Hand-over after visiting the rental firm

They hire equipment to restaurants and hotel breakfast rooms and want a multi-tray food delivery robot: it rolls from kitchen to table by itself, so that waiters stay with the guests. They would take 200 a year, at a middle price. Hirers kick the units, spill on them and throw them into vans.

What it carries: four orders at once, 10 kg each, every one on its own level. Each level takes the firm's serving tray, 300 x 400 mm, with 170 mm clear above it. Half a litre spilt on any level must not reach the electrics.

Where it goes: gaps of 550 mm between chairs, and turning round in a 1 m aisle. Staff must see over it, so 1.4 m high at most. Ramps are 1:12 and door sills 10 mm. Some sites have open stair heads. It should do at least 1 m/s and work six hours on a charge.

Safety: a stop button that halts it within 0.8 m from full speed. If power fails on a ramp, it must not run away. It must notice feet and table edges ahead.

Staff send it off while standing behind it, and it should be able to speak to guests.

Docks: the firm keeps its present ones. They charge 25.2 V lithium packs at up to 29.4 V and 3.5 A, through two contacts one above the other, 24.5 mm apart and centred 141 mm above the floor. The infrared beacon is 98 mm up. The contact face stands 120 mm out from the wall.

Handling: two people load it into a van, holding whatever they can grip, so 60 kg empty at most. One technician with hand tools must change a battery, a castor or a tray on site within 20 minutes.

Indoors only, wiped down daily with wet cloths and detergent.

# The design

## What the restaurant floor asks

At the brief's limits the robot weighs 60 + 40 = 100 kg. On a 1:12 ramp, with 0.5 m/s² in hand and 2 % rolling resistance, it needs 100 x (0.81 + 0.5 + 0.20) = 151 N at the floor. In the van, 590 N hangs on whatever people grip, about 150 N at each of four points. Gaps and aisles want a narrow body that turns about its own middle.

## Four levels between two hoops

One rear mast would leave the sides open, but each tray would then hang from its rear edge: 98 N at 275 mm is 27 N m at every root. I put a closed steel hoop on each side instead. Each tray hangs from four brackets, and the front stays open for loading. With the load centred, a lower tray's bracket carries up to 38 N. The hoops slope back towards the top, so the top tray's front pair sits under its middle and carries nearly everything, about 60 N each. The lid of the base is the fourth level, so only three trays are needed.

The hoops are 34.9 x 20.6 mm tube with 1.2 mm walls. Their bottom rails are 41.3 mm high and stand 35 mm above the deck, so they also keep dishes in. A post and crossbar at the rear carry the head, and the top tray holds its front edge. Trays, lid and head are aluminium, to keep weight low down.

The trays slide in from the front, so none of them has to space the hoops. Each side has 0.68 mm of play before coating and about 0.52 after. A 0.46 mm stainless shim then fills each gap, so the screw clamps solid metal and doesn't drag the hoop inwards.

## Driving while standing on castors

Two driven wheels and one castor would always touch the floor, but a tall rack tips easily over a three-point base. Four castors at the corners carry the body instead. Rigid drive wheels between them would hang free at the foot of a ramp: with castor contacts 187 mm ahead of the axle and 271 behind, the gap is 187 x 271 / 458 x 1/12 = 9 mm. So each drive wheel slides on two upright 12 mm rods, 14 mm down and 12 up.

Two springs a side, at 2.2 N/mm and squeezed 31.7 mm, give 139 N. With the wheel's own weight, each tyre presses with about 170 N. Stiffer springs would grip better but take load off the castors that steady the empty robot.

Geared motors would reach into the middle, where only 43 mm lies between slider and battery. Hub motors need it only for their leads. Each gives 6.5 N m rated and 13 peak. The ramp asks 151 x 0.0825 / 2 = 6.2 N m. At 139 rpm the 165 mm tyre runs at 1.2 m/s.

The axle's 7.7 mm wide flat is clamped by two M6 screws. At 5 kN each they hold 10 kN x 3.9 mm = 39 N m against the 13 N m peak.

The wheel runs 56 mm outboard of the rods. Its press loads each ball bush with 170 x 56 / 30 / 2 = 160 N, and full sideways slip brings that to about 345 N, against a rating of 410. At a ramp's crest the same slip brings about 430 N, which passes the rating briefly. That stays open: the bushes' static rating has to cover it, or stronger bushes must replace them.

## Seeing legs, feet and stairs

A lidar looks out of a slot 235 to 290 mm high, where chair and table legs are. The slot's rear wall is a V, which leaves about 270 degrees of view. A depth camera in the nose, tilted up 12 degrees, covers feet, and table edges from about 610 mm ahead. Two cliff sensors look at the floor 190 mm ahead of the front castors' contacts, and two more as far behind the rear ones. That is too short for full speed, so the robot keeps to 0.5 m/s until it is on floor that the camera has seen.

## Stopping, charging and six hours

The docks fix a seven-cell pack: 7 x 4.2 = 29.4 V. At 15.6 Ah it would run 6.0 hours when new and miss six with age, so it has 25 Ah: 35 cells of 5 Ah, in five staggered rows that take 165 x 98 mm of the case. That is 630 Wh. Using 80 % at a mean 52 W gives 9.7 hours, and 7.8 once the pack has aged to 80 % of its capacity. A dock needs about six hours to put the charge back.

Cutting the motors' supply at once would lose the braking. Either stop button therefore opens the driver's run loop, and the contactor holds in for 1.5 s while the driver brakes into the battery. Afterwards, or with no supply at all, a relay shorts the motor phases.

The charging strips are 92 mm long, which forgives a dock approach that is off centre.

## Keeping soup out

The upper frame is welded tight into the shell's mouth. Sealant fills the fixed deck joints. A sponge strip that pulls out fills the lid's joint, and a foam gasket under the lid is the second barrier. Where the head's screws pass the top tray, welded spacers stand 1 mm higher than the rim.

## Made without moulds

At 200 a year, moulded covers would not repay their tools. The shell is 1.21 mm steel, laser-cut, bent, welded, ground flush and powder coated as one. Bends are few, and joints lie on flat sheet. The 4.76 mm bottom plate takes tapped threads directly. Hoops are bent, sawn and milled steel, and the turret is turned from ABS. Motors, castors, sensors, displays, computer, driver and battery are bought.

## Cables that nobody can snag

Head power, network and the upper stop button's lead run up inside the post, through slots that leave 27 x 13 mm inside their linings and pass the plugs. Each motor lead rises through a grommet and has a slack loop for the wheel's travel. Leads to the sensor plate, electronics bridge and hood have 200 mm of service slack.

## Assembly and repair

The drives go into the chassis from below, then guards, battery tub and castors. The shell, already carrying the hoops, is lowered over it and screwed from below. Battery and electronics go in through the hatch. Lid, top tray, head and the two lower trays follow.

A castor comes off by four screws from below. For the battery, pull the seal, undo ten lid screws, unplug the leads, undo the strap, and lift. A lower tray is four screws and four shims. The top tray has two screws more, which pass up through it into the head. With them out it drops a little and slides forwards, while the head stays on the crossbar.

## Check against the brief

- **Four loads of 10 kg:** met for strength. With 150 N on a hoop's front end, 275 mm from the nearest rail screw, the rail sees 36 MPa at the screw hole, and at most 3 x 36 = 108 at the hole's edge, against a yield of 235. An emergency stop down a ramp, with every load at the front, comes close to tipping and is to be tested. Downhill it must keep to 0.7 m/s and brake at 0.5 m/s², which stops it in 0.49 m.
- **Serving tray, 170 mm clear:** met. Levels are at least 346 mm wide, the top one is 457 long ahead of the head, and the least height is 189, under the brackets.
- **Gaps of 550 mm:** met. The body is 400 wide, and 459 over castors swung sideways.
- **1 m aisle:** met, with an 820 mm circle.
- **Height:** met, 1,250 mm against 1,400.
- **Docks:** met. Contact and beacon heights match, and the head overhangs the rear wall by 84 mm.
- **1 m/s:** met, 1.2, except down ramps.
- **Six hours:** met by calculation, 7.8 with an aged pack. Over six hours that pack can feed 630 x 0.8 x 0.8 / 6 = 67 W, which leaves 15 W for a second depth camera and for holding brakes open.
- **1:12 ramp:** torque met. Grip is to be tested: at the foot, tyre press falls to 130 N each, and at a friction of 0.6 that gives 156 N against 151.
- **10 mm sill:** missed from rest. The front castors carry about 275 N and need 0.93 x 275 = 255 N of push, but the tyres give 0.6 x 340 = 204. With the loads somewhat forward, about 5 mm is the limit. With a run and centred loads I expect it to cross; with everything at the front it may stall or pitch, so sills must be mapped and taken slowly. Castors of 125 mm must replace these: 0.65 x 275 = 178 N with centred loads. With the loads somewhat forward their limit is 5 x 125 / 75 = 8 mm, so a run is still needed there, and is to be tested. Base height, swung width, and the swung wheels' room beside the dock box and below the cliff sensors' beams have to be worked out.
- **Spills:** half a litre stands 2.7 mm deep in a tray with a 17 mm rim. Standing on a 1:12 ramp it gathers 16 mm deep at one end and just stays in; once the robot speeds up or brakes there, some slops over. The deck's seals, and water running down past the rear vent, are to be tested. Water that runs off the front can enter the lidar slot, where a 1.5 mm gap round the lidar's neck lies open to the electrics. A seal must close it.
- **Stop within 0.8 m:** to be tested; 1.2² / (2 x 1.2) = 0.6 m. The button on the rear wall sits low, 204 mm above the floor, so a second one stands on the head, 1,240 mm up.
- **No runaway:** missed. The shorted motors only damp, and I estimate a creep of 0.1 to 0.15 m/s when loaded. It must be parked on the level. The motors need power-off brakes that hold over 81 x 0.0825 / 2 = 3.3 N m each. Where they fit, and how the pair is held open on the 13 W that a second depth camera leaves, have to be worked out. Whether their grip tips a loaded robot when power fails on the way down is to be tested.
- **Stair heads:** to be tested. Without the rear pair of cliff sensors nothing would watch the floor behind. Just after reversing, the castors point forwards and the warning shrinks to about 130 mm; just after driving forwards, the same holds at the rear. Until the castors have swung round 0.3 m/s is the limit, which stops in 0.04 m. Down a ramp it is the limit on all floor that the camera hasn't seen: with the gentler braking it stops in 0.3² / (2 x 0.5) = 0.09 m, where 0.5 m/s would take 0.25.
- **Feet and table edges:** feet are to be tested; near table edges are missed. Nothing watches table height nearer than 610 mm. A second depth camera under the top tray's front edge must, sealed against slops and with 170 mm left clear below it. Its housing, its tilt and its lead's way to the computer have to be worked out.
- **Standing use and speech:** met. The touchscreen's middle is 1,140 mm up, and two speakers sit behind the vent.
- **60 kg, lifted anywhere:** mass met by estimate. The parts and cables come to about 52 kg. Brakes, larger castors and a second depth camera must stay within the 8 kg left. If only four of the eight shell lugs share 60 kg, each carries 147 N, or 102 MPa against a least yield of 140. Lifting by the head or by a tray's edge is to be tested.
- **Kicks and throws into vans:** not shown. What such blows do to the 1.21 mm shell, the castor forks and the head's mounts has to be worked out, then tested.
- **Daily wet wiping:** to be tested. The outside is powder coated, but water can stay in the narrow gaps beside the tray shims.
- **20-minute repairs:** to be timed. If the top tray spaced the hoops, the head would have to come off and the hoops be loosened from inside the base first. Its shims spare it that: with a minute for each screw and half a minute for each shim, both out and in, it takes 6 x 2 + 4 x 1 = 16 minutes. The battery is the tighter case: at that pace its ten lid screws and four strap screws would take 14 x 2 = 28, which is too long. At half a minute each way they take 14, which leaves 6 for the seal, the leads and the lift, so the battery is to be timed first. If that pace can't be kept, quarter-turn fasteners must replace the lid screws.
- **Middle price:** not costed.

## Still able to tip, creep and stall at a sill

The model that follows lacks four things asked for above: the 125 mm castors, the motors' brakes, the second depth camera and the seal round the lidar's neck. All four hold up its release.

design.py (build123d, millimetres) builds the pieces and their assembly, and ends with product, the parts list, where each made piece names the folder of its shop programs. Part 1 of 3:

FILE: design.py
"""Multi-tray food delivery robot. x to its right, y forward, z up; the origin is on the floor under the middle of the base."""

import math

from build123d import *


STEEL, SHEET, ALLOY, BAR, ANGLE = "mild steel S235", "steel DC01", "aluminium 5052-H32", "aluminium 6061-T6", "aluminium 6063-T6"
STAINLESS = "stainless steel 304"

# Sheet gauges; every brake bend has an inside radius of one thickness unless another is named
SKIN, THIN, TRAY_T, MEDIUM, PLATE, BASE_T = 1.21, 1.52, 1.9, 2.28, 3.04, 4.76
# Cut edges are broken by 0.2 before coating, and drawn sharp
SEAM = 0.05  # root gap where a panel is welded in between others
CLEAR = {3: 3.4, 4: 4.5, 5: 5.5, 6: 6.6}
WIDE_CLEAR = {4: 5.5, 6: 7}  # where the screw goes into a weldment
PANEL_PLAY, STUD_HOLE = 0.4, 6  # round a panel fitting, before the coat takes 0.16; over the foot of a weld stud
CLINCH_HOLE = {3: 4.2, 4: 5.4}
RIVET_HOLE, RIVET_SINK = {4: 6, 6: 9}, {4: 7, 6: 10}  # rivet nuts lie flush in a countersink, so that what they hold seats on the tube
COUNTERSINK_D = 6.8  # for ISO 10642 M3
LEAD_IN, THREAD_LEAD_IN, TAP_ROOM = 0.5, 0.3, 4  # chamfers, and how much deeper than its thread a blind M6 hole is drilled

# Base shell
WIDTH, LENGTH, SKIRT_Z, DECK_Z = 400, 600, 120, 400
HALF_W, HALF_L = WIDTH / 2, LENGTH / 2
INNER_W, INNER_L = HALF_W - SKIN, HALF_L - SKIN
REAR_R, NOSE_R, CORNER_LEG = 5, 25, 7
SLOT_Z0, SLOT_Z1, SLOT_Y, SLOT_TIP_Y, SLOT_TIP_W = 235, 290, 30, 185, 90
SLOT_LAP, SLOT_LEDGE = 18, 6
LUG, LUG_HOLE, LUG_SIDE_Y, LUG_END_X = 25, 15, (-135, 148), 96
WINDOW_W, WINDOW_H, WINDOW_Z, WINDOW_LAP, WINDOW_T = 90, 35, 154, 6, 3

# Rear wall
TAB_W, TAB_Z = 135, 78
VENT_W, VENT_H, VENT_Z, VENT_GAP = 213, 95, 337, 0.6
VENT_SCREWS = [(x, z) for x in (-100, 100) for z in (-41.5, 41.5)]
VENT_HOLE, VENT_PITCH, VENT_COLUMNS, VENT_ROWS, VENT_BAND_Z = 3.2, 5.6, 35, 5, 312
CUP_X, CUP_Z, CUP_D, CUP_DEPTH, CUP_R, STOP_HOLE = -86, 204, 65, 50, 5, 22 + PANEL_PLAY
GAUGE_W, GAUGE_H, GAUGE_Z, GAUGE_STUD_X = 68, 46, 222, 42
SOCKET_X, BUTTON_X, BUTTON_Z = 85, 123.5, 212
STRIP_L, STRIP_W, STRIP_T, STRIP_R, STRIP_PROUD = 92, 11, 10, 3, 3.5
STRIP_Z, STRIP_PITCH, STRIP_SCREW_X = 141, 24.5, 30
BOSS_L, BOSS_W, BOSS_H = 97, 16, 3.5
INSULATOR_L, INSULATOR_W, INSULATOR_T, INSULATOR_R, INSULATOR_STUD_X = 128, 46, 9, 5, 57
STRIP_PLAY, STRIP_TAP, STRIP_DRILL, TERMINAL_WINDOW = 0.2, 6, 7.5, (26, 9)
STRIP_SEAT = BOSS_H + STRIP_PROUD - STRIP_T  # floor of the strip's pocket, measured out from the wall's inner face
EYE_X, EYE_Z = 16.5, 98

# Running gear
AXLE_Y, TRACK, TYRE_D, TYRE_W = 10, 320, 165, 45
AXLE_Z = TYRE_D / 2  # all six wheels stand on one floor, with the drive wheels pressed up against their springs from where they hang
CASTOR_X, CASTOR_Y, CASTOR_D, CASTOR_TRAIL, CASTOR_PLATE_T = 160, 229, 75, 32, 3
CASTOR_PLATE, CASTOR_HOLES = (72, 104), [(x, y) for x in (-30, 30) for y in (-45, 45)]  # a driver passes the fork from below
BOX_L, BOX_FLANGE, BOX_SCREW_Y = 200, 21, 112  # guards, carriers and tub share one length and one row of screws
GUARD_X0, GUARD_X1, GUARD_Z, GUARD_SCREW_X = 122.5, 197, 46, (135, 175)
CARRIER_X0, CARRIER_X1, CARRIER_Z, CARRIER_SCREW_X = 52, 122, 40, (62, 112)
TUB_W, TUB_Z, TUB_SCREW_X = 103, 50, 38
DOCK_Y, DOCK_FLANGE, DOCK_SCREWS = -205, 19, [(x, y) for x in (-78.5, 78.5) for y in (-282, -222)]

DROOP, BUMP = 14, 12
SLIDER_X, SLIDER_T, SLIDER_L, SLIDER_H, SLIDER_PLAY = 104, 31.75, 114, 66.675, 2
ROD_D, ROD_L, ROD_Y, ROD_TAP, ROD_HOLE = 12, 125, 42, 18, 14
BUSH_D, BUSH_L, END_PLAY, SEAT_D, SEAT_DEPTH, SEAT_T = 21, 30, 0.2, 24.5, 3.5, 2.5  # LM12UU, two in each bore under an ISO 7089 M12 washer
BUFFER_D, BUFFER_BORE, REBOUND_L = 18, 11.8, 6  # rubber tube that grips the rod
SPRING_D, SPRING_WIRE, SPRING_COILS, SPRING_FREE = 24, 2, 7, 71  # 2.2 N/mm; still 18 short of free when the wheel hangs
ROD_Z = CARRIER_Z + MEDIUM
SLIDER_Z = ROD_Z + REBOUND_L + DROOP
SEAT_Z = SLIDER_Z + SLIDER_H - SEAT_DEPTH
SPRING_L = ROD_Z + ROD_L - SEAT_Z - SEAT_T
TOWER_W, TOWER_L = 32, 130
AXLE_D, AXLE_FLATS, AXLE_SLOT, CLAMP_GAP, CLAMP_SCREW_Y, CLAMP_TAP, CLAMP_ACCESS = 16, 14, 16.1, 0.5, 17, 15, 13
CAP_W, CAP_L, CAP_T, CAP_NOTCH = 19.05, 50, 12.7, 52
HOUSING_W, HOUSING_L, HOUSING_Z = 58, 190, 190
MOTOR_LEAD_X, GROMMET_HOLE = 65.5, 25

# Inside the base
FLOOR_Z = SKIRT_Z + BASE_T
PLATE_GAP, NOTCH_W, NOTCH_Y, WHEEL_SLOT = 0.8, 132, -248, (52, 180)
BATTERY_W, BATTERY_L, BATTERY_H, BATTERY_PLAY = 90, 180, 115, 0.6
PAD_T, PAD_FITTED, PAD_L, PAD_Y = 10, 7, 30, 68  # squeezed by 30 %, the two pads press the battery up against its strap with three times its weight
BATTERY_Z = TUB_Z + THIN + PAD_FITTED
STRAP_W, STRAP_L, STRAP_FOOT, STRAP_SCREWS = 46, 190, 17, [(x, y) for x in (-13, 13) for y in (-104, 104)]
STRAP_Z = BATTERY_Z + BATTERY_H + THIN
FUSE_Y, FUSE_STUD_Y, FUSE_X, CONTACTOR_Y, CONTACTOR_STUD_Y = 45, 34, {"drives": 12, "board": 0, "bus": -12}, -40, 25
RELAY_Y, RELAY_SCREWS = -120, [(-29, 0), (29, 0)]
DRIVER_Y, DRIVER_SCREWS = -183, [(x, y) for x in (-59, 59) for y in (-38, 38)]
LIDAR_Y, LIDAR_Z, LIDAR_HOLE, LIDAR_SCREWS = 232, 199, 65, [(x, y) for x in (-23, 23) for y in (-23, 23)]
STAND_W, STAND_L, STAND_FOOT, STAND_STUDS = 90, 58, 21, [(x, y) for x in (-57, 57) for y in (-20, 20)]
TONGUE_W, TONGUE_L, LIDAR_LEAD_X, LIDAR_TIE_Y = 46, 32, 12, 180
BAY_W, BAY_Y, SENSOR_PLATE_W, SENSOR_PLATE_Y, SENSOR_PLATE_SCREWS = 140, 168, 170, (162, 293), [(x, y) for x in (-78, 78) for y in (180, 280)]
TIE_SLOT, TIE_WEB, TIE_HOLD, MOTOR_TIE, TIE_TAB = (3, 5), 7, 7, (58, -95), (24, 18)
# The depth camera sees from 20.5 degrees down to 44.5 up: the floor from 410 ahead, a foot from 225, and a table's edge from 610
CAMERA_Y, CAMERA_Z, CAMERA_TILT, CAMERA_DEPTH, CAMERA_H = 263, 148, 12, 30, 25
CAMERA_SCREW_X, CAMERA_FOOT, CAMERA_BRACKET_W, CAMERA_STUDS = 22.5, 36, 68, [(-20, -27), (20, -27)]
CAMERA_HEEL_Y = CAMERA_Y + (CAMERA_Z - SKIRT_Z) * math.tan(math.radians(CAMERA_TILT))
BAFFLE_X, BAFFLE_T, BAFFLE_SQUEEZE = (-24.5, -7), 3, 0.7
# At each corner a cliff sensor looks through a notch in the bottom plate at the floor 190 beyond the castor's wheel, ahead or behind.
# It sits close over the notch, so that its cone of 25 degrees passes between the castor's plate and the skirt
CLIFF_Y, CLIFF_TILT, CLIFF_UP, CLIFF_D, CLIFF_L, CLIFF_NOTCH = 263, 40, 17, 16, 26, (18, 277)
CLIFF_BRACKET_W, CLIFF_FACE, CLIFF_FOOT, CLIFF_SCREWS = 40, 33, 35, [(-12, -26), (12, -26)]
BRIDGE_W, BRIDGE_L, BRIDGE_Y, BRIDGE_Z, BRIDGE_LEG_Y, BRIDGE_FOOT = 244, 123, -165.5, 260, (-178, -106), 20
BRIDGE_SCREWS = [(x, y) for x in (-134, 134) for y in (-169, -115)]
SPEAKER_X, SPEAKER_PITCH, FAN_PITCH, SOUND_HOLE = 64, 33, 32, 37.4
SPEAKER_BRACKET_W, SPEAKER_BRACKET_H, SPEAKER_BRACKET_DEPTH, SPEAKER_BRACKET_FOOT, SPEAKER_STUD_X = 240, 52, 12, 22, 132
COMPUTER_X, COMPUTER_SCREWS = -61, [(x, y) for x in (-49, 49) for y in (-49, 49)]
COMPUTER_PORTS = {"lidar": -35, "camera": -21, "drive": -7, "head": 7, "board": 21, "power": 35}
BOARD_X, BOARD_W, BOARD_L, BOARD_T, BOARD_R, STANDOFF_H = 57, 116, 120, 1.6, 3, 10
BOARD_Z = BRIDGE_Z - MEDIUM + STANDOFF_H
BOARD_SCREWS = [(x, y) for x in (-53, 53) for y in (-55, 55)]
BOARD_PORTS = {"lidar": (-35, 52), "fan": (-26, 52), "brake": (-15, 52), "stop": (6.5, 52), "contactor": (35, 52), "supply": (48, 44),
               "computer": (-50, 14), "head": (-50, -28), "serial": (40, -4), "left eye": (11, -16), "right eye": (21, -16),
               "gauge": (-12, -52), "button": (2, -51), "strips": (22, -51), "socket": (38, -51), "left cliff": (42, -11.5), "right cliff": (42, -19),
               "left rear cliff": (42, -26.5), "right rear cliff": (42, -34), "head stop": (-40, -52)}

# Upper frame and deck. Every joint of the deck is sealed flush, so that spills stay on top and run off at the front and the rear:
# the fixed ones with sealant, the lid's with a strip that pulls out. Under the lid a gasket closes the frame's one hatch as well.
DECK_GAP, DECK_SEAM_Y, DECK_SCREW_X = 2, 148, 112
LID_SCREW_Y, DECK_SCREW_Y, LID_CORNER_X, LID_CORNER_Y = (-237, -94, 94), (172, 255), 149, (-260, 132)
LID_SEAL_W = 3  # the gap squeezes it by a third
GASKET_W, GASKET_T, DECK_SPACER_D, DECK_SPACER_H = 14, 4, 6, 3  # the spacers leave the foam squeezed by a quarter
FRAME_TOP = DECK_Z - PLATE - DECK_SPACER_H
FRAME_Z = FRAME_TOP - PLATE  # underside
HATCH_LAND, HATCH_R, HATCH_WING_X, HATCH_FRONT_Y = 8, 5, 155, 132  # the gasket's middle line runs through the lid's screws
RAIL_SCREW_Y, SEAL_T = (-240, -5), 1  # the rails are screwed on from below
RAIL_PLUG_Y, RAIL_VENT = (-220, 152), 4  # each rail is vented for welding, and plugged once it is coated

# Hoops, post and crossbar: welded steel tube
TUBE_H, TUBE_W, POST_W, TUBE_WALL, TUBE_R = 34.925, 20.637, 41.275, 1.2, 2
RAIL_H = POST_W
HOOP_X, HOOP_Y, HOOP_Z, ELBOW_R = 187, -295, 1138, 45  # middle of the tube, rear face, top face, outside of the corner
HOOP_IN = HOOP_X - TUBE_W / 2
BOW_TOP, BOW_ARCS, BOW_FOOT_L = 112, [(160, 42), (515, 21), (1900, 12)], 12  # straight, then (radius, degrees) along the middle of the tube, and the foot
BOW_LEAN = 90 - sum(angle for _, angle in BOW_ARCS)
POST_Y = HOOP_Y + TUBE_W / 2
DUCT, DUCT_LEAD_X = (30, 16), 7  # the slot at each end of the post passes the head's three leads with their plugs on
DUCT_PLAY, DUCT_WALL, DUCT_RIM, DUCT_RIM_H = 0.2, 1.2, 2, 3  # its grommets; the rim of the upper one locates the head
CROSSBAR_Z = 1078  # top face
CROSSBAR_ACCESS = 9
CROSS_TAB_H, CROSS_TAB_HOLE = 17, 8

# Trays
TRAY_W, TRAY_L, TRAY_H, TRAY_R, TRAY_Z, TRAY_GAP = 352, 550, 19, 30, (615, 848, 1058), 0.5
TRAY_Y = HOOP_Y + TUBE_W + TRAY_GAP + TRAY_L / 2
BRACKET_W, BRACKET_H, BRACKET_T, BRACKET_L, BRACKET_HOLE, BRACKET_REAR_Y = 31.75, 19.05, 3.175, 13, 10, -267
# The trays slide in between the coated hoops: their brackets' heels are flush with the rim, and a shim then fills each gap
BRACKET_X = TRAY_W / 2
SHIM_T, SHIM_H, SHIM_R = 0.46, 18, 1  # the two coats take the rest of the gap; a thinner or thicker gauge suits a weldment that is off size

# Head
HEAD_W, HEAD_H, HEAD_TOP, HEAD_Y, REAR_LEAN, FRONT_LEAN = 226, 122, 89, -272.5, 30, 20
HEAD_Z = CROSSBAR_Z + PLATE
HEAD_REAR = -HEAD_TOP / 2 - HEAD_H * math.tan(math.radians(REAR_LEAN))
HEAD_FRONT = HEAD_TOP / 2 + HEAD_H * math.tan(math.radians(FRONT_LEAN))
HOOD_LIP, HOOD_RADII, CHEEK_INSET, HEAD_FLOOR_INSET = 27, (3, 6.5, 6.5, 3), 1, 7
HOOD_SCREWS = [(x, y) for y in (HEAD_REAR + 19, HEAD_FRONT - 19) for x in (-90, 90)]  # the front pair also passes the top tray
HEAD_SCREW_X, SPACER_D = 75, 12.7
SPACER_H = CROSSBAR_Z - TRAY_Z[2] - TRAY_T
GLASS_W, GLASS_H, GLASS_T, TOUCH_UP, FACE_UP = 212, 117, 1.5, 68, 65.5
PANEL_W, PANEL_H = 165, 100  # outline of a 7 inch 1024 x 600 module
TURRET_D, TURRET_H, TURRET_BORE, TURRET_TOP, TURRET_SCREW_R = 73, 47, 55, 5, 32
SKY_HOLE, SKY_WINDOW_D, SKY_SEAT_D, SKY_WINDOW_T, PILOT_D, PILOT_DEPTH = 24, 31, 31.3, 2, 2.3, 10
SKY_CAMERA_SCREWS, ANTENNA_X, HEAD_BUTTON_X, HEAD_STOP_X = [(11, 11), (-11, -11)], -22, 72, -72
INTERFACE_Y, INTERFACE_SCREWS = 29, [(x, y) for x in (-55, 55) for y in (-24, 24)]

UP = (Align.CENTER, Align.CENTER, Align.MIN)
DOWN = (Align.CENTER, Align.CENTER, Align.MAX)
SIDES = (1, -1)  # right, left
REAR_VIEW = Plane.XZ  # x across, z up, looking forward


def strip(plane, points, thickness, radii=None):
    """Bent sheet seen from its edge: one face runs through the points and the metal lies to their left; radii are inside radii."""
    face = [Vector(p) for p in points]
    ways = [(b - a).normalized() for a, b in zip(face, face[1:])]
    lefts = [Vector(-w.Y, w.X) for w in ways]
    back = [p + (a + b) * (thickness / (1 + a.dot(b))) for p, a, b in zip(face, lefts[:1] + lefts, lefts + lefts[-1:])]
    with BuildSketch(plane) as section:
        Polygon(*face, *back[::-1], align=None)
        for k, radius in enumerate(radii or [thickness] * (len(face) - 2), 1):
            inside, outside = (back, face) if ways[k - 1].cross(ways[k]).Z > 0 else (face, back)
            fillet(section.vertices().sort_by_distance(inside[k])[0], radius)
            fillet(section.vertices().sort_by_distance(outside[k])[0], radius + thickness)
    return section.sketch


def hat(plane, width, height, foot, thickness):
    """A top-hat section that stands on its feet; width and height are outside sizes."""
    w = width / 2
    return strip(plane, [(w + foot, thickness), (w, thickness), (w, height), (-w, height), (-w, thickness), (-w - foot, thickness)], thickness)


def trough(plane, width, depth, flange, thickness):
    """A channel that hangs by its outward flanges; width and depth are outside sizes."""
    w = width / 2
    return strip(plane, [(-w - flange, -thickness), (-w, -thickness), (-w, -depth), (w, -depth), (w, -thickness), (w + flange, -thickness)], thickness)


def tube(plane, w, h):
    with BuildSketch(plane) as section:
        RectangleRounded(w, h, TUBE_R)
        RectangleRounded(w - 2 * TUBE_WALL, h - 2 * TUBE_WALL, TUBE_R - TUBE_WALL, mode=Mode.SUBTRACT)
    return section.sketch


def holes(plane, d, points, depth=None):
    """Round holes square to the plane: through everything, or to a depth on both sides of it."""
    with Locations(plane), Locations(*points):
        Cylinder(d / 2, 2 * (depth or LENGTH), mode=Mode.SUBTRACT)


def blind_holes(plane, d, points, depth, drill, drill_depth, lead_in=0):
    """Holes sunk into the plane, tapped to d for a depth, with the drill's point beyond."""
    with Locations(plane), Locations(*points):
        Cylinder(d / 2, depth, align=DOWN, mode=Mode.SUBTRACT)
        Cylinder(drill / 2, drill_depth, align=DOWN, mode=Mode.SUBTRACT)
        if lead_in:
            Cone(d / 2, d / 2 + lead_in, lead_in, align=DOWN, mode=Mode.SUBTRACT)
        with Locations((0, 0, -drill_depth)):
            Cone(0, drill / 2, drill / 2 / math.tan(math.radians(59)), align=DOWN, mode=Mode.SUBTRACT)


def tie_slots(points):
    """A pair of slots for a cable tie at each point."""
    with Locations(*points), GridLocations(TIE_WEB + TIE_SLOT[0], 0, 2, 1):
        Box(*TIE_SLOT, LENGTH, mode=Mode.SUBTRACT)


def both(points):
    return [(side * x, y) for side in SIDES for x, y in points]


def square(pitch):
    return [(x * pitch / 2, y * pitch / 2) for x in SIDES for y in SIDES]


def shifted(points, dx, dy):
    return [(x + dx, y + dy) for x, y in points]


def box_screws(xs):
    return both([(x, AXLE_Y + end * BOX_SCREW_Y) for x in xs for end in SIDES])


def bow_line():
    """The middle line of the bow in (y, z): its corner of departure and the ends of its straights and arcs."""
    points, heading = [Vector(HOOP_Y + ELBOW_R, HOOP_Z - TUBE_H / 2)], Vector(1, 0)
    points.append(points[0] + heading * BOW_TOP)
    for radius, angle in BOW_ARCS:
        points.append(points[-1] + heading.rotate(Axis.Z, -angle / 2) * 2 * radius * math.sin(math.radians(angle / 2)))
        heading = heading.rotate(Axis.Z, -angle)
    return points + [points[-1] + heading * ((FRAME_TOP - points[-1].Y) / heading.Y - BOW_FOOT_L)]


def bow_path():
    points = bow_line()
    with BuildLine() as path:
        Line(points[0], points[1])
        for a, b, (radius, _) in zip(points[1:], points[2:], BOW_ARCS):
            RadiusArc(a, b, radius)
        Line(points[-2], points[-1])
    return Plane.YZ * path.wire()


def bow_y(z):
    """Where the middle of the bow passes a height."""
    return bow_path().intersect(Plane.XY.offset(z)).vertices()[0].Y


BOW_HALF = TUBE_H / 2 / math.cos(math.radians(BOW_LEAN))  # half the leg's width on a level cut
BOW_FOOT_Y = bow_line()[-1].X + BOW_FOOT_L * math.sin(math.radians(BOW_LEAN))
BOW_NUTS = [(bow_y(z - BRACKET_HOLE), z - BRACKET_HOLE) for z in TRAY_Z]
UPRIGHT_NUTS = [(BRACKET_REAR_Y, z - BRACKET_HOLE) for z in TRAY_Z] + [(POST_Y, CROSSBAR_Z - TUBE_H - CROSS_TAB_HOLE)]
CASTORS = [(x * CASTOR_X, y * CASTOR_Y) for y in SIDES for x in SIDES]
CASTOR_SCREWS = [p for x, y in CASTORS for p in shifted(CASTOR_HOLES, x, y)]
LUG_SCREWS = both([(INNER_W - LUG_HOLE, y) for y in LUG_SIDE_Y] + [(LUG_END_X, end * (INNER_L - LUG_HOLE)) for end in SIDES])
CLIFF_BRACKET_SCREWS = [(x, end * y) for end in SIDES for x, y in both(shifted(CLIFF_SCREWS, CASTOR_X, CLIFF_Y))]
PLATE_THREADS = (box_screws([*CARRIER_SCREW_X, *GUARD_SCREW_X, TUB_SCREW_X]) + shifted(STRAP_SCREWS, 0, AXLE_Y) + DOCK_SCREWS + BRIDGE_SCREWS
                 + shifted(DRIVER_SCREWS, 0, DRIVER_Y) + shifted(RELAY_SCREWS, 0, RELAY_Y) + SENSOR_PLATE_SCREWS + CLIFF_BRACKET_SCREWS)
RODS, CLAMP_SCREWS = ([(0, end * y) for end in SIDES] for y in (ROD_Y, CLAMP_SCREW_Y))  # from the slider's middle
AXLE_SEAT = AXLE_Z + AXLE_FLATS / 2 - SLIDER_Z  # above the slider's sole, like the next two
CLAMP_FACE = AXLE_SEAT - AXLE_FLATS + CLAMP_GAP
BUSH_SEAT = SLIDER_H - SEAT_DEPTH - 2 * BUSH_L - END_PLAY
CLIFF_SEAT = Location((0, 0, 0), (CLIFF_TILT, 0, 0)) * Location((0, CLIFF_UP, 0), (180, 0, 0))  # on its bracket; z runs along the beam
SPEAKER_SCREWS = both(shifted(square(SPEAKER_PITCH), SPEAKER_X, 0))
LID_SCREWS = both([(DECK_SCREW_X, y) for y in LID_SCREW_Y] + [(LID_CORNER_X, y) for y in LID_CORNER_Y])
DECK_SCREWS = both([(DECK_SCREW_X, y) for y in DECK_SCREW_Y])
RAIL_SCREWS = both([(HOOP_X, y) for y in RAIL_SCREW_Y])
HEAD_SCREWS, SPACERS = both([(HEAD_SCREW_X, POST_Y)]), shifted(HOOD_SCREWS[2:], 0, HEAD_Y)
TURRET_SCREWS = [(TURRET_SCREW_R * math.cos(a), TURRET_SCREW_R * math.sin(a)) for a in map(math.radians, (0, 120, 240))]
STRIP_ROWS = [(0, side * STRIP_PITCH / 2) for side in SIDES]
STRIP_SCREWS = both([(STRIP_SCREW_X, z) for _, z in STRIP_ROWS])
STRIP_THREADS = (-STRIP_SCREW_X, 0, STRIP_SCREW_X)  # the middle one takes the terminal
HOOD_LINE = [(HEAD_FRONT - HOOD_LIP, 0), (HEAD_FRONT, 0), (HEAD_TOP / 2, HEAD_H), (-HEAD_TOP / 2, HEAD_H), (HEAD_REAR, 0), (HEAD_REAR + HOOD_LIP, 0)]
TOUCH_PLANE = Plane(Location((0, HEAD_REAR, 0), (90 - REAR_LEAN, 0, 0)) * Location((0, TOUCH_UP, 0)))
FACE_PLANE = Plane(Location((0, HEAD_FRONT, 0), (0, 0, 180)) * Location((0, 0, 0), (90 - FRONT_LEAN, 0, 0)) * Location((0, FACE_UP, 0)))


# ---- Chassis

def make_bottom_plate():
    with BuildPart() as plate:
        with BuildSketch() as plan:
            Rectangle(2 * (INNER_W - PLATE_GAP), 2 * (INNER_L - PLATE_GAP))
            fillet(plan.vertices().group_by(Axis.Y)[-1], NOSE_R - SKIN - PLATE_GAP)
            fillet(plan.vertices().group_by(Axis.Y)[0], REAR_R)
            with Locations(*both([(CASTOR_X, end * HALF_L) for end in SIDES])):  # the cliff sensors look through these notches
                RectangleRounded(CLIFF_NOTCH[0], 2 * (HALF_L - CLIFF_NOTCH[1]), 5, mode=Mode.SUBTRACT)
            with Locations((0, -HALF_L)):  # the charging contacts and eyes pass here
                RectangleRounded(NOTCH_W, 2 * (HALF_L + NOTCH_Y), 5, mode=Mode.SUBTRACT)
            with Locations((0, HALF_L)):  # lidar and depth camera come up through this bay
                RectangleRounded(BAY_W, 2 * (HALF_L - BAY_Y), 5, mode=Mode.SUBTRACT)
            with Locations((0, AXLE_Y)):
                RectangleRounded(BATTERY_W + 2 * BATTERY_PLAY, BATTERY_L + 2 * BATTERY_PLAY, 4, mode=Mode.SUBTRACT)
            with Locations(*both([(TRACK / 2, AXLE_Y)])):
                RectangleRounded(*WHEEL_SLOT, 6, mode=Mode.SUBTRACT)
            with Locations(*both([(SLIDER_X, AXLE_Y)])):
                RectangleRounded(SLIDER_T + 2 * SLIDER_PLAY, SLIDER_L + 2 * SLIDER_PLAY, SLIDER_PLAY, mode=Mode.SUBTRACT)
            with Locations(*both([(95, -160)])), GridLocations(10, 0, 4, 1):  # air inlets
                SlotOverall(36, 5, rotation=90, mode=Mode.SUBTRACT)
        extrude(amount=BASE_T)
        holes(Plane.XY, GROMMET_HOLE, both([(MOTOR_LEAD_X, AXLE_Y)]))
        holes(Plane.XY, WIDE_CLEAR[4], LUG_SCREWS)
        holes(Plane.XY, 5, CASTOR_SCREWS)
        holes(Plane.XY, 4, PLATE_THREADS)
    return plate.part


def make_wheel_housing():
    """With its two cheeks it shuts the tyre out of the base. Origin: over the axle, on the bottom plate.."""
    half, height = HOUSING_L / 2, HOUSING_Z - FLOOR_Z
    with BuildPart() as housing:
        extrude(strip(Plane.YZ, [(half, 0), (half, height), (-half, height), (-half, 0)], MEDIUM), HOUSING_W / 2, both=True)
    return housing.part


def make_housing_cheek():
    with BuildPart() as cheek:
        with BuildSketch(Plane.YZ) as outline:
            Rectangle(HOUSING_L - 2 * (MEDIUM + SEAM), HOUSING_Z - FLOOR_Z - MEDIUM - SEAM, align=(Align.CENTER, Align.MIN))
            fillet(outline.vertices().group_by(Axis.Y)[-1], MEDIUM)
        extrude(amount=MEDIUM / 2, both=True)
    return cheek.part


def make_spring_tower():
    """Holds the rods' upper ends and takes the springs' force. Origin: over the slider, on the bottom plate.."""
    half, height = TOWER_L / 2, ROD_Z + ROD_L + PLATE - FLOOR_Z
    with BuildPart() as tower:
        extrude(strip(Plane.YZ, [(half, 0), (half, height), (-half, height), (-half, 0)], PLATE), TOWER_W / 2, both=True)
        holes(Plane.XY, WIDE_CLEAR[6], RODS)
    return tower.part


def make_slider():
    """Holds the motor's axle and four ball bushes."""
    with BuildPart() as slider:
        Box(SLIDER_T, SLIDER_L, SLIDER_H, align=UP)
        with Locations((0, 0, SLIDER_H)), Locations(*RODS):
            CounterBoreHole(ROD_HOLE / 2, BUSH_D / 2, SLIDER_H - BUSH_SEAT)  # H7
            Cylinder(SEAT_D / 2, SEAT_DEPTH, align=DOWN, mode=Mode.SUBTRACT)
            with Locations((0, 0, -SEAT_DEPTH)):
                Cone(BUSH_D / 2, BUSH_D / 2 + LEAD_IN, LEAD_IN, align=DOWN, mode=Mode.SUBTRACT)
        Box(SLIDER_T, CAP_NOTCH, CLAMP_FACE, align=UP, mode=Mode.SUBTRACT)
        Box(SLIDER_T, AXLE_SLOT, AXLE_SEAT, align=UP, mode=Mode.SUBTRACT)
        chamfer(slider.edges().filter_by(Axis.X).group_by(Axis.Z)[1].sort_by(Axis.Y)[1:3], LEAD_IN)
        blind_holes(Plane((0, 0, CLAMP_FACE), (1, 0, 0), (0, 0, -1)), 6, CLAMP_SCREWS, CLAMP_TAP, 5, CLAMP_TAP + TAP_ROOM, THREAD_LEAD_IN)
    return slider.part


def make_suspension_spring():
    """At its fitted length.."""
    with BuildPart() as spring:
        Cylinder(SPRING_D / 2, SPRING_L, align=UP)
        Hole(SPRING_D / 2 - SPRING_WIRE)
    return spring.part


def buffer(length):
    with BuildPart() as rubber:
        Cylinder(BUFFER_D / 2, length, align=UP)
        Hole(BUFFER_BORE / 2)
    return rubber.part


def make_bump_buffer():
    """Ends the wheel's rise, and guides the spring.."""
    return buffer(SPRING_L - BUMP)


def make_rebound_buffer():
    """Ends the wheel's drop.."""
    return buffer(REBOUND_L)


def make_carrier():
    """Holds the rods' lower ends and shields the slider and the motor's lead. Origin: middle, at the bottom plate's underside."""
    middle = (CARRIER_X0 + CARRIER_X1) / 2
    with BuildPart() as carrier:
        extrude(trough(Plane.YZ, BOX_L, SKIRT_Z - CARRIER_Z, BOX_FLANGE, MEDIUM), CARRIER_X1 - middle, both=True)
        holes(Plane.XY, CLEAR[4], [(x - middle, end * BOX_SCREW_Y) for x in CARRIER_SCREW_X for end in SIDES])
        holes(Plane.XY, CLEAR[6], shifted(RODS, SLIDER_X - middle, 0))
        holes(Plane.XY, CLAMP_ACCESS, shifted(CLAMP_SCREWS, SLIDER_X - middle, 0))  # the axle cap's screws are reached here
    return carrier.part


def make_wheel_guard():
    """Origin: top of the outer face's middle."""
    depth, height, half = GUARD_X1 - GUARD_X0, SKIRT_Z - GUARD_Z, BOX_L / 2
    flange_w, relief = depth - 13, 3
    with BuildPart() as guard:
        extrude(strip(Plane.XY, [(-depth, -half), (0, -half), (0, half), (-depth, half)], MEDIUM), height, dir=(0, 0, -1))
        with Locations((-depth, 0, 0)):
            Box(flange_w, 2 * BOX_L, 2 * MEDIUM, align=(Align.MIN, Align.CENTER, Align.MAX), mode=Mode.SUBTRACT)
        with Locations((flange_w - depth, 0, 0)):
            Box(relief, 2 * BOX_L, 3 * MEDIUM, align=(Align.MIN, Align.CENTER, Align.MAX), mode=Mode.SUBTRACT)
        flange = extrude(strip(Plane.YZ.offset(-depth), [(half, -10), (half, -MEDIUM), (half + BOX_FLANGE, -MEDIUM)], MEDIUM), flange_w, dir=(1, 0, 0))
        mirror(flange, about=Plane.XZ)
        holes(Plane.XY, CLEAR[4], [(x - GUARD_X1, end * BOX_SCREW_Y) for x in GUARD_SCREW_X for end in SIDES])
    return guard.part


def make_battery_tub():
    depth, half = SKIRT_Z - TUB_Z, TUB_W / 2
    with BuildPart() as tub:
        extrude(trough(Plane.YZ, BOX_L, depth, BOX_FLANGE, THIN), half - 2 * THIN, both=True)
        extrude(strip(Plane.XZ, [(-half, -1), (-half, -depth), (half, -depth), (half, -1)], THIN), BOX_L / 2 - 2 * THIN - 1, both=True)  # side walls
        holes(Plane.XY, CLEAR[4], both([(TUB_SCREW_X, end * BOX_SCREW_Y) for end in SIDES]))
    return tub.part


def make_dock_box():
    """Covers the docking eyes behind the rear tab. Origin: the bottom plate's underside."""
    depth, bend_y = SKIRT_Z - TAB_Z, DOCK_Y - 2 * THIN
    with BuildPart() as box:
        extrude(trough(Plane.XZ.offset(-bend_y), TAB_W, depth, DOCK_FLANGE, THIN), INNER_L - 0.3 + bend_y, dir=(0, -1, 0))
        extrude(strip(Plane.YZ, [(bend_y - 5, -depth), (DOCK_Y, -depth), (DOCK_Y, -1)], THIN), TAB_W / 2 - 2 * THIN - 1, both=True)  # front wall
        holes(Plane.XY, CLEAR[4], DOCK_SCREWS)
    return box.part


def make_axle_cap():
    """Presses the axle's lower flat."""
    with BuildPart() as cap:
        Box(CAP_W, CAP_L, CAP_T, align=DOWN)
        holes(Plane.XY, CLEAR[6], CLAMP_SCREWS)
    return cap.part


def make_battery_strap():
    with BuildPart() as strap:
        extrude(hat(Plane.YZ, STRAP_L, STRAP_Z - FLOOR_Z, STRAP_FOOT, THIN), STRAP_W / 2, both=True)
        holes(Plane.XY, CLEAR[4], STRAP_SCREWS)
    return strap.part


def make_battery_pad():
    """EPDM sponge, drawn at its free thickness.."""
    with BuildPart() as pad:
        with BuildSketch():
            RectangleRounded(STRAP_W, PAD_L, 4)
        extrude(amount=PAD_T)
    return pad.part


def make_sensor_plate():
    """Closes the bay from below."""
    with BuildPart() as plate:
        with BuildSketch(), Locations((0, sum(SENSOR_PLATE_Y) / 2)):
            RectangleRounded(SENSOR_PLATE_W, SENSOR_PLATE_Y[1] - SENSOR_PLATE_Y[0], 5)
        extrude(amount=-MEDIUM)
        holes(Plane.XY, CLEAR[4], SENSOR_PLATE_SCREWS)
    return plate.part


def make_lidar_stand():
    """Its tongue relieves the lidar's two leads.."""
    with BuildPart() as stand:
        extrude(hat(Plane.XZ, STAND_W, LIDAR_Z - SKIRT_Z, STAND_FOOT, MEDIUM), STAND_L / 2, both=True)
        with BuildSketch(Plane.XY.offset(LIDAR_Z - SKIRT_Z)), Locations((0, -STAND_L / 2)):
            RectangleRounded(TONGUE_W, 2 * TONGUE_L, 3)
        extrude(amount=-MEDIUM)
        tie_slots(both([(LIDAR_LEAD_X, LIDAR_TIE_Y - LIDAR_Y)]))
        holes(Plane.XY, STUD_HOLE, STAND_STUDS)
        holes(Plane.XY, CLEAR[3], LIDAR_SCREWS)
    return stand.part


def make_camera_bracket():
    """Origin: foot of the face that the depth camera lies on.."""
    seat = Vector(CAMERA_Y - CAMERA_HEEL_Y, CAMERA_Z - SKIRT_Z)
    with BuildPart() as bracket:
        extrude(strip(Plane.YZ, [(-CAMERA_FOOT, 0), (0, 0), seat + seat.normalized() * 10], MEDIUM), CAMERA_BRACKET_W / 2, both=True)
        holes(Plane.XY, STUD_HOLE, CAMERA_STUDS, 5)
        holes(Plane(Location((0, seat.X, seat.Y), (90 + CAMERA_TILT, 0, 0))), CLEAR[3], both([(CAMERA_SCREW_X, 0)]), 5)
    return bracket.part


def make_camera_baffle():
    """A foam wedge on each side of the projector presses on the window and keeps its light from the imagers. Origin: on the camera's face.."""
    tilt, half = math.radians(CAMERA_TILT), CAMERA_H / 2
    reach = (INNER_L - WINDOW_T + BAFFLE_SQUEEZE - CAMERA_Y) / math.cos(tilt) - CAMERA_DEPTH
    with BuildPart() as baffle:
        with BuildSketch(Plane.YZ):
            Polygon((0, half), (0, -half), (reach - half * math.tan(tilt), -half), (reach + half * math.tan(tilt), half), align=None)
        extrude(amount=BAFFLE_T / 2, both=True)
    return baffle.part


def make_cliff_bracket():
    """Origin: foot of the face that leans over the notch.."""
    with BuildPart() as bracket:
        extrude(strip(Plane.YZ, [(-CLIFF_FOOT, 0), (0, 0), Vector(CLIFF_FACE, 0).rotate(Axis.Z, CLIFF_TILT)], MEDIUM), CLIFF_BRACKET_W / 2, both=True)
        holes(Plane.XY, CLEAR[4], CLIFF_SCREWS, 5)
        holes(Plane(CLIFF_SEAT), CLIFF_D + PANEL_PLAY, [(0, 0)], 5)
    return bracket.part


def make_electronics_bridge():
    """Stands over the servo driver, and lifts straight out of the hatch with computer and board on it. Origin: top of the bottom plate.."""
    top = BRIDGE_Z - FLOOR_Z
    with BuildPart() as bridge:
        extrude(hat(Plane.XZ.offset(-BRIDGE_LEG_Y[0]), BRIDGE_W, top, BRIDGE_FOOT, MEDIUM), BRIDGE_LEG_Y[1] - BRIDGE_LEG_Y[0], dir=(0, 1, 0))
        with BuildSketch(Plane.XY.offset(top)):
            with Locations((0, BRIDGE_Y)):
                Rectangle(BRIDGE_W - 4 * MEDIUM, BRIDGE_L)
            with Locations(*both([(MOTOR_TIE[0], BRIDGE_Y + BRIDGE_L / 2)])):  # the motor leads are tied to these tabs
                RectangleRounded(TIE_TAB[0], 2 * TIE_TAB[1], 3)
        extrude(amount=-MEDIUM)
        holes(Plane.XY, CLEAR[4], BRIDGE_SCREWS)
        holes(Plane.XY, CLINCH_HOLE[4], shifted(COMPUTER_SCREWS, COMPUTER_X, BRIDGE_Y))
        holes(Plane.XY, CLINCH_HOLE[3], shifted(BOARD_SCREWS, BOARD_X, BRIDGE_Y))
        tie_slots(both([MOTOR_TIE]))
    return bridge.part


def make_speaker_bracket():
    """Holds the speakers and the fan behind the vent plate. Origin: on the inside of the rear wall.."""
    with BuildPart() as bracket:
        extrude(hat(Plane.XZ, SPEAKER_BRACKET_W, SPEAKER_BRACKET_DEPTH, SPEAKER_BRACKET_FOOT, THIN), SPEAKER_BRACKET_H / 2, both=True)
        holes(Plane.XY, SOUND_HOLE, [(x, 0) for x in (-SPEAKER_X, 0, SPEAKER_X)])
        holes(Plane.XY, CLEAR[3], SPEAKER_SCREWS + square(FAN_PITCH))
        holes(Plane.XY, STUD_HOLE, both([(SPEAKER_STUD_X, 0)]))
    return bracket.part


def make_power_board():
    with BuildPart() as board:
        with BuildSketch():
            RectangleRounded(BOARD_W, BOARD_L, BOARD_R)
        extrude(amount=BOARD_T)
        holes(Plane.XY, 3.2, BOARD_SCREWS)
    return board.part


# ---- Shell: it carries deck and rack. Its panels and the upper frame are TIG-welded, ground flush and coated as one. Their origin is the product's, unless another is named; only the side panel is drawn about x = 0.

def make_side_panel():
    with BuildPart() as panel:
        with BuildSketch(Plane.YZ):
            rear, nose = REAR_R + CORNER_LEG - HALF_L, HALF_L - NOSE_R - CORNER_LEG
            Polygon((rear, SKIRT_Z), (nose, SKIRT_Z), (nose, SLOT_Z0), (SLOT_Y, SLOT_Z0), (SLOT_Y, SLOT_Z1), (HALF_L, SLOT_Z1), (HALF_L, DECK_Z), (rear, DECK_Z), align=None)
        extrude(amount=SKIN / 2, both=True)
    return panel.part


def make_rear_panel():
    leg = REAR_R + CORNER_LEG - HALF_L
    with BuildPart() as panel:
        extrude(strip(Plane.XY.offset(SKIRT_Z), [(-HALF_W, leg), (-HALF_W, -HALF_L), (HALF_W, -HALF_L), (HALF_W, leg)], SKIN, [REAR_R - SKIN] * 2), DECK_Z - SKIRT_Z, dir=(0, 0, 1))
        with Locations((0, -HALF_L, TAB_Z)):
            Box(TAB_W, SKIN, SKIRT_Z - TAB_Z, align=(Align.CENTER, Align.MIN, Align.MIN))
        with BuildSketch(REAR_VIEW):
            with Locations((0, VENT_Z)):
                RectangleRounded(VENT_W + 2 * VENT_GAP, VENT_H + 2 * VENT_GAP, 1 + VENT_GAP)
            with Locations((0, GAUGE_Z)):
                Rectangle(GAUGE_W + PANEL_PLAY, GAUGE_H + PANEL_PLAY)
            with Locations(*shifted(STRIP_ROWS, 0, STRIP_Z)):
                SlotOverall(BOSS_L + 2 * PANEL_PLAY, BOSS_W + 2 * PANEL_PLAY)
        extrude(amount=LENGTH, mode=Mode.SUBTRACT)
        holes(REAR_VIEW, CUP_D, [(CUP_X, CUP_Z)])
        holes(REAR_VIEW, 12 + PANEL_PLAY, [(SOCKET_X, BUTTON_Z)])
        holes(REAR_VIEW, 22 + PANEL_PLAY, [(BUTTON_X, BUTTON_Z)])
        holes(REAR_VIEW, 16 + PANEL_PLAY, both([(EYE_X, EYE_Z)]))
    return panel.part


def make_nose():
    leg = HALF_L - NOSE_R - CORNER_LEG
    with BuildPart() as nose:
        extrude(strip(Plane.XY.offset(SKIRT_Z), [(HALF_W, leg), (HALF_W, HALF_L), (-HALF_W, HALF_L), (-HALF_W, leg)], SKIN, [NOSE_R - SKIN] * 2), SLOT_Z0 - SKIRT_Z, dir=(0, 0, 1))
        with Locations((0, HALF_L, WINDOW_Z)):
            Box(WINDOW_W, 10, WINDOW_H, mode=Mode.SUBTRACT)
    return nose.part


def slot_plan(plane, front):
    """The floor or roof of the lidar slot, with a ledge behind the slot wall."""
    x, tip = INNER_W - SEAM, SLOT_TIP_W / 2 - SLOT_LEDGE / 2
    half = [(tip, SLOT_TIP_Y - SLOT_LEDGE), (x - SLOT_LEDGE, SLOT_TIP_Y - x + tip), (x - SLOT_LEDGE, SLOT_Y - SLOT_LAP), (x, SLOT_Y - SLOT_LAP), (x, front)]
    with BuildSketch(plane) as plan:
        Polygon(*half, *[(-u, v) for u, v in half[::-1]], align=None)
    return plan.sketch


def make_slot_floor():
    with BuildPart() as floor:
        extrude(slot_plan(Plane.XY.offset(SLOT_Z0 - SKIN), INNER_L - SEAM), SKIN)
        fillet(floor.edges().filter_by(Axis.Z).group_by(Axis.Y)[-1], NOSE_R - SKIN - SEAM)
        holes(Plane.XY, LIDAR_HOLE, [(0, LIDAR_Y)])
    return floor.part


def make_slot_wall():
    x, tip = INNER_W - SEAM, SLOT_TIP_W / 2
    half = [(x, SLOT_Y - SLOT_LAP), (x, SLOT_TIP_Y - x + tip), (tip, SLOT_TIP_Y)]
    with BuildPart() as wall:
        extrude(strip(Plane.XY.offset(SLOT_Z0), half + [(-u, v) for u, v in half[::-1]], SKIN), SLOT_Z1 - SLOT_Z0, dir=(0, 0, 1))
    return wall.part


def make_brow():
    """The upper front and the slot's roof."""
    with BuildPart() as brow:
        extrude(strip(Plane.YZ, [(HALF_L - 20, SLOT_Z1), (HALF_L, SLOT_Z1), (HALF_L, DECK_Z)], SKIN), INNER_W - SEAM, both=True)
        extrude(slot_plan(Plane.XY.offset(SLOT_Z1), HALF_L - 10), SKIN)
    return brow.part


def make_shell_lug():
    """Stands flat on the bottom plate. Origin: its heel, on the shell's wall.."""
    with BuildPart() as lug:
        extrude(strip(Plane.XZ, [(-LUG, 0), (0, 0), (0, LUG)], MEDIUM), LUG / 2, both=True)
        holes(Plane.XY, CLINCH_HOLE[4], [(-LUG_HOLE, 0)])
    return lug.part


def make_stop_cup():
    """Origin: outside of the bottom; the mouth looks along z."""
    with BuildPart() as cup:
        Cylinder(CUP_D / 2 + SKIN, CUP_DEPTH, align=UP)
        fillet(cup.edges().group_by(Axis.Z)[0], CUP_R + SKIN)
        offset(amount=-SKIN, openings=cup.faces().sort_by(Axis.Z)[-1])
        Hole(STOP_HOLE / 2)
    return cup.part


def make_vent_frame():
    """Welded behind the vent opening.."""
    with BuildPart() as frame:
        with BuildSketch():
            RectangleRounded(VENT_W + 18, VENT_H + 12, 3)
            RectangleRounded(VENT_W - 14, VENT_H - 13, 2, mode=Mode.SUBTRACT)
            with Locations(*VENT_SCREWS):
                Circle(4.5)
        extrude(amount=PLATE)
        holes(Plane.XY, 3, VENT_SCREWS)
    return frame.part


def make_vent_plate():
    with BuildPart() as plate:
        with BuildSketch():
            RectangleRounded(VENT_W, VENT_H, 1)
            with Locations((0, VENT_BAND_Z - VENT_Z)), GridLocations(VENT_PITCH, VENT_PITCH, VENT_COLUMNS, VENT_ROWS):
                Circle(VENT_HOLE / 2, mode=Mode.SUBTRACT)
        extrude(amount=SKIN)
        holes(Plane.XY, CLEAR[3], VENT_SCREWS)
    return plate.part


def make_front_window():
    with BuildPart() as pane:
        with BuildSketch():
            RectangleRounded(WINDOW_W + 2 * WINDOW_LAP, WINDOW_H + 2 * WINDOW_LAP, 3)
        extrude(amount=WINDOW_T)
    return pane.part

def make_contact_insulator():
    """Origin: on the face that lies against the inside of the rear wall; its two bosses stand out through the wall."""
    with BuildPart() as insulator:
        with BuildSketch():
            RectangleRounded(INSULATOR_L, INSULATOR_W, INSULATOR_R)
        extrude(amount=-INSULATOR_T)
        with BuildSketch(), Locations(*STRIP_ROWS):
            SlotOverall(BOSS_L, BOSS_W)
        extrude(amount=BOSS_H)
        with BuildSketch(Plane.XY.offset(STRIP_SEAT)), Locations(*STRIP_ROWS):
            SlotOverall(STRIP_L + STRIP_PLAY, STRIP_W + STRIP_PLAY)
        extrude(amount=STRIP_T, mode=Mode.SUBTRACT)
        chamfer([edge for boss in insulator.faces().group_by(Axis.Z)[-1] for edge in boss.inner_wires()[0].edges()], LEAD_IN)
        with BuildSketch(), Locations(*STRIP_ROWS):  # the terminals are screwed straight onto the copper
            SlotOverall(*TERMINAL_WINDOW)
        extrude(amount=-INSULATOR_T, mode=Mode.SUBTRACT)
        holes(Plane.XY, CLEAR[3], STRIP_SCREWS)
        holes(Plane.XY, STUD_HOLE, both([(INSULATOR_STUD_X, 0)]))
    return insulator.part


def make_charging_strip():
    with BuildPart() as bar:
        with BuildSketch():
            SlotOverall(STRIP_L, STRIP_W)
        extrude(amount=STRIP_T)
        fillet(bar.edges().group_by(Axis.Z)[-1], STRIP_R)
        blind_holes(Plane.YX, 3, [(0, x) for x in STRIP_THREADS], STRIP_TAP, 2.5, STRIP_DRILL)
    return bar.part


# ---- Upper frame, deck and hoops

def hatch(margin):
    """The middle line of the lid's gasket, grown by a margin: wide over the electronics, narrow over the battery."""
    with BuildSketch() as plan:
        with Locations((0, LID_SCREW_Y[0] - margin)):
            for x, y in ((HATCH_WING_X, LID_SCREW_Y[1]), (DECK_SCREW_X, HATCH_FRONT_Y)):
                Rectangle(2 * (x + margin), y - LID_SCREW_Y[0] + 2 * margin, align=(Align.CENTER, Align.MIN))
        fillet(plan.vertices(), HATCH_R)
    return plan.sketch


def duct(margin=0):
    """The slot at the post's ends, grown by a margin."""
    with BuildSketch() as plan:
        SlotOverall(*(size + 2 * margin for size in DUCT))
    return plan.sketch


def make_upper_frame():
    """It sets the size of the shell's mouth, and is seam-welded all round. Origin: middle of the underside.."""
    with BuildPart() as frame:
        with BuildSketch() as plan:
            Rectangle(2 * (INNER_W - SEAM), 2 * (INNER_L - SEAM))
            fillet(plan.vertices().group_by(Axis.Y)[0], REAR_R - SKIN - SEAM)
            add(hatch(-HATCH_LAND), mode=Mode.SUBTRACT)
            with Locations((0, POST_Y)):
                add(duct(), mode=Mode.SUBTRACT)
        extrude(amount=PLATE)
        holes(Plane.XY, CLEAR[6], RAIL_SCREWS)
        holes(Plane.XY, 3, LID_SCREWS + DECK_SCREWS)
    return frame.part


def make_lid_gasket():
    """Closed-cell EPDM sponge, drawn at its free thickness.."""
    with BuildPart() as gasket:
        with BuildSketch():
            add(hatch(GASKET_W / 2))
            for start, end in zip([(LID_CORNER_X, LID_SCREW_Y[0]), (DECK_SCREW_X, HATCH_FRONT_Y)], [(LID_CORNER_X, y) for y in LID_CORNER_Y]):  # arms that seal the corner screws
                mirror(SlotCenterPoint((Vector(start) + Vector(end)) / 2, end, GASKET_W), about=Plane.YZ)
            add(hatch(-GASKET_W / 2), mode=Mode.SUBTRACT)
        extrude(amount=GASKET_T)
        holes(Plane.XY, DECK_SPACER_D, LID_SCREWS)
    return gasket.part


def make_deck_gasket():
    """Seals the deck's screws."""
    width, length = 2 * DECK_SCREW_X, DECK_SCREW_Y[1] - DECK_SCREW_Y[0]
    with BuildPart() as gasket:
        with BuildSketch(), Locations((0, sum(DECK_SCREW_Y) / 2)):
            RectangleRounded(width + GASKET_W, length + GASKET_W, HATCH_R)
            RectangleRounded(width - GASKET_W, length - GASKET_W, HATCH_R, mode=Mode.SUBTRACT)
        extrude(amount=GASKET_T)
        holes(Plane.XY, DECK_SPACER_D, DECK_SCREWS)
    return gasket.part


def make_post():
    """The cable duct to the head. Origin: its lower end."""
    with BuildPart() as post:
        extrude(tube(Plane.XY, POST_W, TUBE_W), CROSSBAR_Z - TUBE_H - FRAME_TOP)
    return post.part


def make_post_grommet():
    """Lines the slot in the crossbar, or that in the upper frame. Origin: under its rim.."""
    with BuildPart() as grommet:
        extrude(duct(DUCT_RIM), DUCT_RIM_H)
        extrude(duct(-DUCT_PLAY), -TUBE_H - DUCT_RIM)
        extrude(duct(-DUCT_PLAY - DUCT_WALL), 2 * TUBE_H, both=True, mode=Mode.SUBTRACT)
        chamfer(grommet.edges().group_by(Axis.Z)[-1], LEAD_IN)
    return grommet.part


def make_crossbar():
    """Origin: middle of the top face."""
    with BuildPart() as bar:
        extrude(tube(Plane.YZ.shift_origin((0, 0, -TUBE_H / 2)), TUBE_W, TUBE_H), HOOP_IN, both=True)
        extrude(duct(), -TUBE_H, mode=Mode.SUBTRACT)
        holes(Plane.XY, CLEAR[4], both([(HEAD_SCREW_X, 0)]))
        holes(Plane.XY.offset(-TUBE_H), CROSSBAR_ACCESS, both([(HEAD_SCREW_X, 0)]), 5)  # the head's screws pass the lower wall
    return bar.part


def make_crossbar_tab():
    """Origin: middle of the welded edge."""
    with BuildPart() as tab:
        with BuildSketch(Plane.YZ) as outline:
            Rectangle(TUBE_W - 2 * TUBE_R, CROSS_TAB_H, align=(Align.CENTER, Align.MAX))
            fillet(outline.vertices().group_by(Axis.Y)[0], 2)
        extrude(amount=PLATE / 2, both=True)
        holes(Plane.YZ, WIDE_CLEAR[4], [(0, -CROSS_TAB_HOLE)])
    return tab.part


def rivet_nut_holes(plane, d, points):
    """Countersunk holes in the wall of a tube whose outer face is the plane."""
    with Locations(plane), Locations(*points):
        Cylinder(RIVET_HOLE[d] / 2, 5, align=DOWN, mode=Mode.SUBTRACT)
        Cone(RIVET_HOLE[d] / 2, RIVET_SINK[d] / 2, (RIVET_SINK[d] - RIVET_HOLE[d]) / 2, align=DOWN, mode=Mode.SUBTRACT)


def tray_side(side):
    """The face of a hoop that looks at the trays, about the hoop's middle plane; a point (y, z) lies at (-side * y, z) on it."""
    return Plane((-side * TUBE_W / 2, 0, 0), (0, -side, 0), (-side, 0, 0))


def bow(side):
    """The hoop's top and front leg, about its own middle plane; the rivet nuts go into the wall that faces the trays."""
    path = bow_path()
    with BuildPart() as part:
        sweep(tube(Plane(path @ 0, (1, 0, 0), path % 0), TUBE_W, TUBE_H), path)
        rivet_nut_holes(tray_side(side), 4, [(-side * y, z) for y, z in BOW_NUTS])
    return part.part


def make_right_bow():
    return bow(1)


def make_left_bow():
    return bow(-1)


def make_bow_foot():
    """Closes the bow's end and stands flat on the upper frame. Origin: middle of its sole."""
    with BuildPart() as foot:
        with BuildSketch():
            RectangleRounded(TUBE_W, TUBE_H, TUBE_R)
        extrude(amount=BOW_FOOT_L, both=True)
        split(bisect_by=Plane.XY.rotated((-BOW_LEAN, 0, 0)))
    return foot.part


def upright(side):
    """Origin: middle of the lower end."""
    nuts = shifted(UPRIGHT_NUTS, -HOOP_Y - TUBE_H / 2, -FRAME_TOP)
    with BuildPart() as part:
        extrude(tube(Plane.XY, TUBE_W, TUBE_H), HOOP_Z - ELBOW_R - FRAME_TOP)
        rivet_nut_holes(tray_side(side), 4, [(-side * y, z) for y, z in nuts])
    return part.part


def make_right_upright():
    return upright(1)


def make_left_upright():
    return upright(-1)


def make_elbow():
    """The hoop's rear corner, too tight for a bend in the tube. Origin: the centre of its arcs."""
    with BuildPart() as elbow:
        with BuildSketch(Plane.XZ), Locations((ELBOW_R - TUBE_H / 2, 0)):
            RectangleRounded(TUBE_H, TUBE_W, TUBE_R)
        revolve(axis=Axis.Z, revolution_arc=90)
    return elbow.part


RAIL_Y0, RAIL_Y1 = HOOP_Y + TUBE_H, bow_y(FRAME_TOP + RAIL_H / 2) - BOW_HALF


def make_rail():
    """Closes the hoop, stands on the upper frame and forms the deck's rim. Origin: on its axis, abreast of the base's middle."""
    with BuildPart() as rail:
        extrude(tube(Plane.XZ.offset(-RAIL_Y0), TUBE_W, RAIL_H), LENGTH, dir=(0, 1, 0))
        split(bisect_by=Plane((0, RAIL_Y1, 0), z_dir=Vector(0, -1, 0).rotate(Axis.X, BOW_LEAN)))
        rivet_nut_holes(Plane((0, 0, -RAIL_H / 2), (-1, 0, 0), (0, 0, -1)), 6, [(0, y) for y in RAIL_SCREW_Y])
        holes(Plane.XY.offset(RAIL_H / 2), RAIL_VENT, [(0, y) for y in RAIL_PLUG_Y], 5)
    return rail.part


def countersinks(points):
    with Locations(Plane.XY.offset(PLATE)), Locations(*points):
        CounterSinkHole(CLEAR[3] / 2, COUNTERSINK_D / 2, counter_sink_angle=90)


def deck_plan():
    with BuildSketch() as plan:
        with Locations((0, DECK_SEAM_Y)):
            Rectangle(2 * (INNER_W - DECK_GAP), INNER_L - DECK_GAP - DECK_SEAM_Y, align=(Align.CENTER, Align.MIN))
        with Locations(*both([(HALF_W, BOW_FOOT_Y + BOW_HALF)])):  # room for the hoops
            Rectangle(2 * (HALF_W - HOOP_IN + DECK_GAP), LENGTH, align=(Align.CENTER, Align.MAX), mode=Mode.SUBTRACT)
    return plan.sketch


def lid_plan(inset):
    """The room between rails, deck, rear wall and post, less an inset all round."""
    with BuildSketch() as plan:
        with Locations((0, (DECK_SEAM_Y - INNER_L) / 2)):
            Rectangle(2 * (HOOP_IN - inset), DECK_SEAM_Y + INNER_L - 2 * inset)
        with Locations((0, HOOP_Y)):
            RectangleRounded(POST_W + 2 * inset, 2 * (TUBE_W + inset), TUBE_R + inset, mode=Mode.SUBTRACT)
    return plan.sketch


def make_deck():
    """The front of the deck."""
    with BuildPart() as deck:
        extrude(deck_plan(), PLATE)
        countersinks(DECK_SCREWS)
    return deck.part


def make_lid():
    """The rest of the deck: it opens the way to battery and boards. With its seal pulled out, a hook in the gap lifts it."""
    with BuildPart() as lid:
        extrude(lid_plan(DECK_GAP), PLATE)
        fillet(lid.edges().filter_by(Axis.Z).group_by(Axis.Y)[0] + lid.edges().filter_by(Axis.Z).group_by(Axis.Y)[-1], 1)
        countersinks(LID_SCREWS)
    return lid.part


def make_lid_seal():
    """Pressed into the gap round the lid until it stands on the upper frame."""
    with BuildPart() as seal:
        extrude(lid_plan(0), DECK_Z - FRAME_TOP)
        extrude(lid_plan(LID_SEAL_W), DECK_Z - FRAME_TOP, mode=Mode.SUBTRACT)
    return seal.part


def make_deck_sealant():
    """Fills the joints round the deck and the hoops' feet, from the upper frame to the rim.."""
    depth, upright_y = DECK_Z - FRAME_TOP, HOOP_Y + TUBE_H / 2
    with BuildPart() as sealant:
        with BuildSketch() as plan:
            Rectangle(2 * INNER_W, 2 * INNER_L)
            fillet(plan.vertices().group_by(Axis.Y)[0], REAR_R - SKIN)
            add(deck_plan(), mode=Mode.SUBTRACT)
            with Locations((0, DECK_SEAM_Y)):  # the lid's room
                Rectangle(2 * HOOP_IN, LENGTH, align=(Align.CENTER, Align.MAX), mode=Mode.SUBTRACT)
            with Locations(*both([(HOOP_X, upright_y)])):  # uprights and rails
                RectangleRounded(TUBE_W, TUBE_H, TUBE_R, mode=Mode.SUBTRACT)
                Rectangle(TUBE_W, BOW_FOOT_Y - upright_y, align=(Align.CENTER, Align.MIN), mode=Mode.SUBTRACT)
        extrude(amount=depth)
        with BuildSketch(*[Plane(Location((side * HOOP_X, BOW_FOOT_Y, 0), (BOW_LEAN, 0, 0))) for side in SIDES]):
            RectangleRounded(TUBE_W, TUBE_H, TUBE_R)
        extrude(amount=2 * BOW_FOOT_L, both=True, mode=Mode.SUBTRACT)
    return sealant.part


def make_post_sealant():
    """Fills the joint between the post and the rear wall.."""
    with BuildPart() as sealant:
        with BuildSketch():
            with Locations((0, -INNER_L)):
                Rectangle(POST_W, INNER_L + HOOP_Y + TUBE_R, align=(Align.CENTER, Align.MIN))
            with Locations((0, POST_Y)):
                RectangleRounded(POST_W, TUBE_W, TUBE_R, mode=Mode.SUBTRACT)
        extrude(amount=DECK_Z - FRAME_TOP)
    return sealant.part


# ---- Trays: origin in the middle of the underside

def tray_floor(screws):
    inset = PLATE + SEAM
    with BuildPart() as floor:
        with BuildSketch():
            RectangleRounded(TRAY_W - 2 * inset, TRAY_L - 2 * inset, TRAY_R - inset)
        extrude(amount=TRAY_T)
        if screws:
            holes(Plane.XY, WIDE_CLEAR[4], screws)
    return floor.part


def make_tray_floor():
    return tray_floor([])
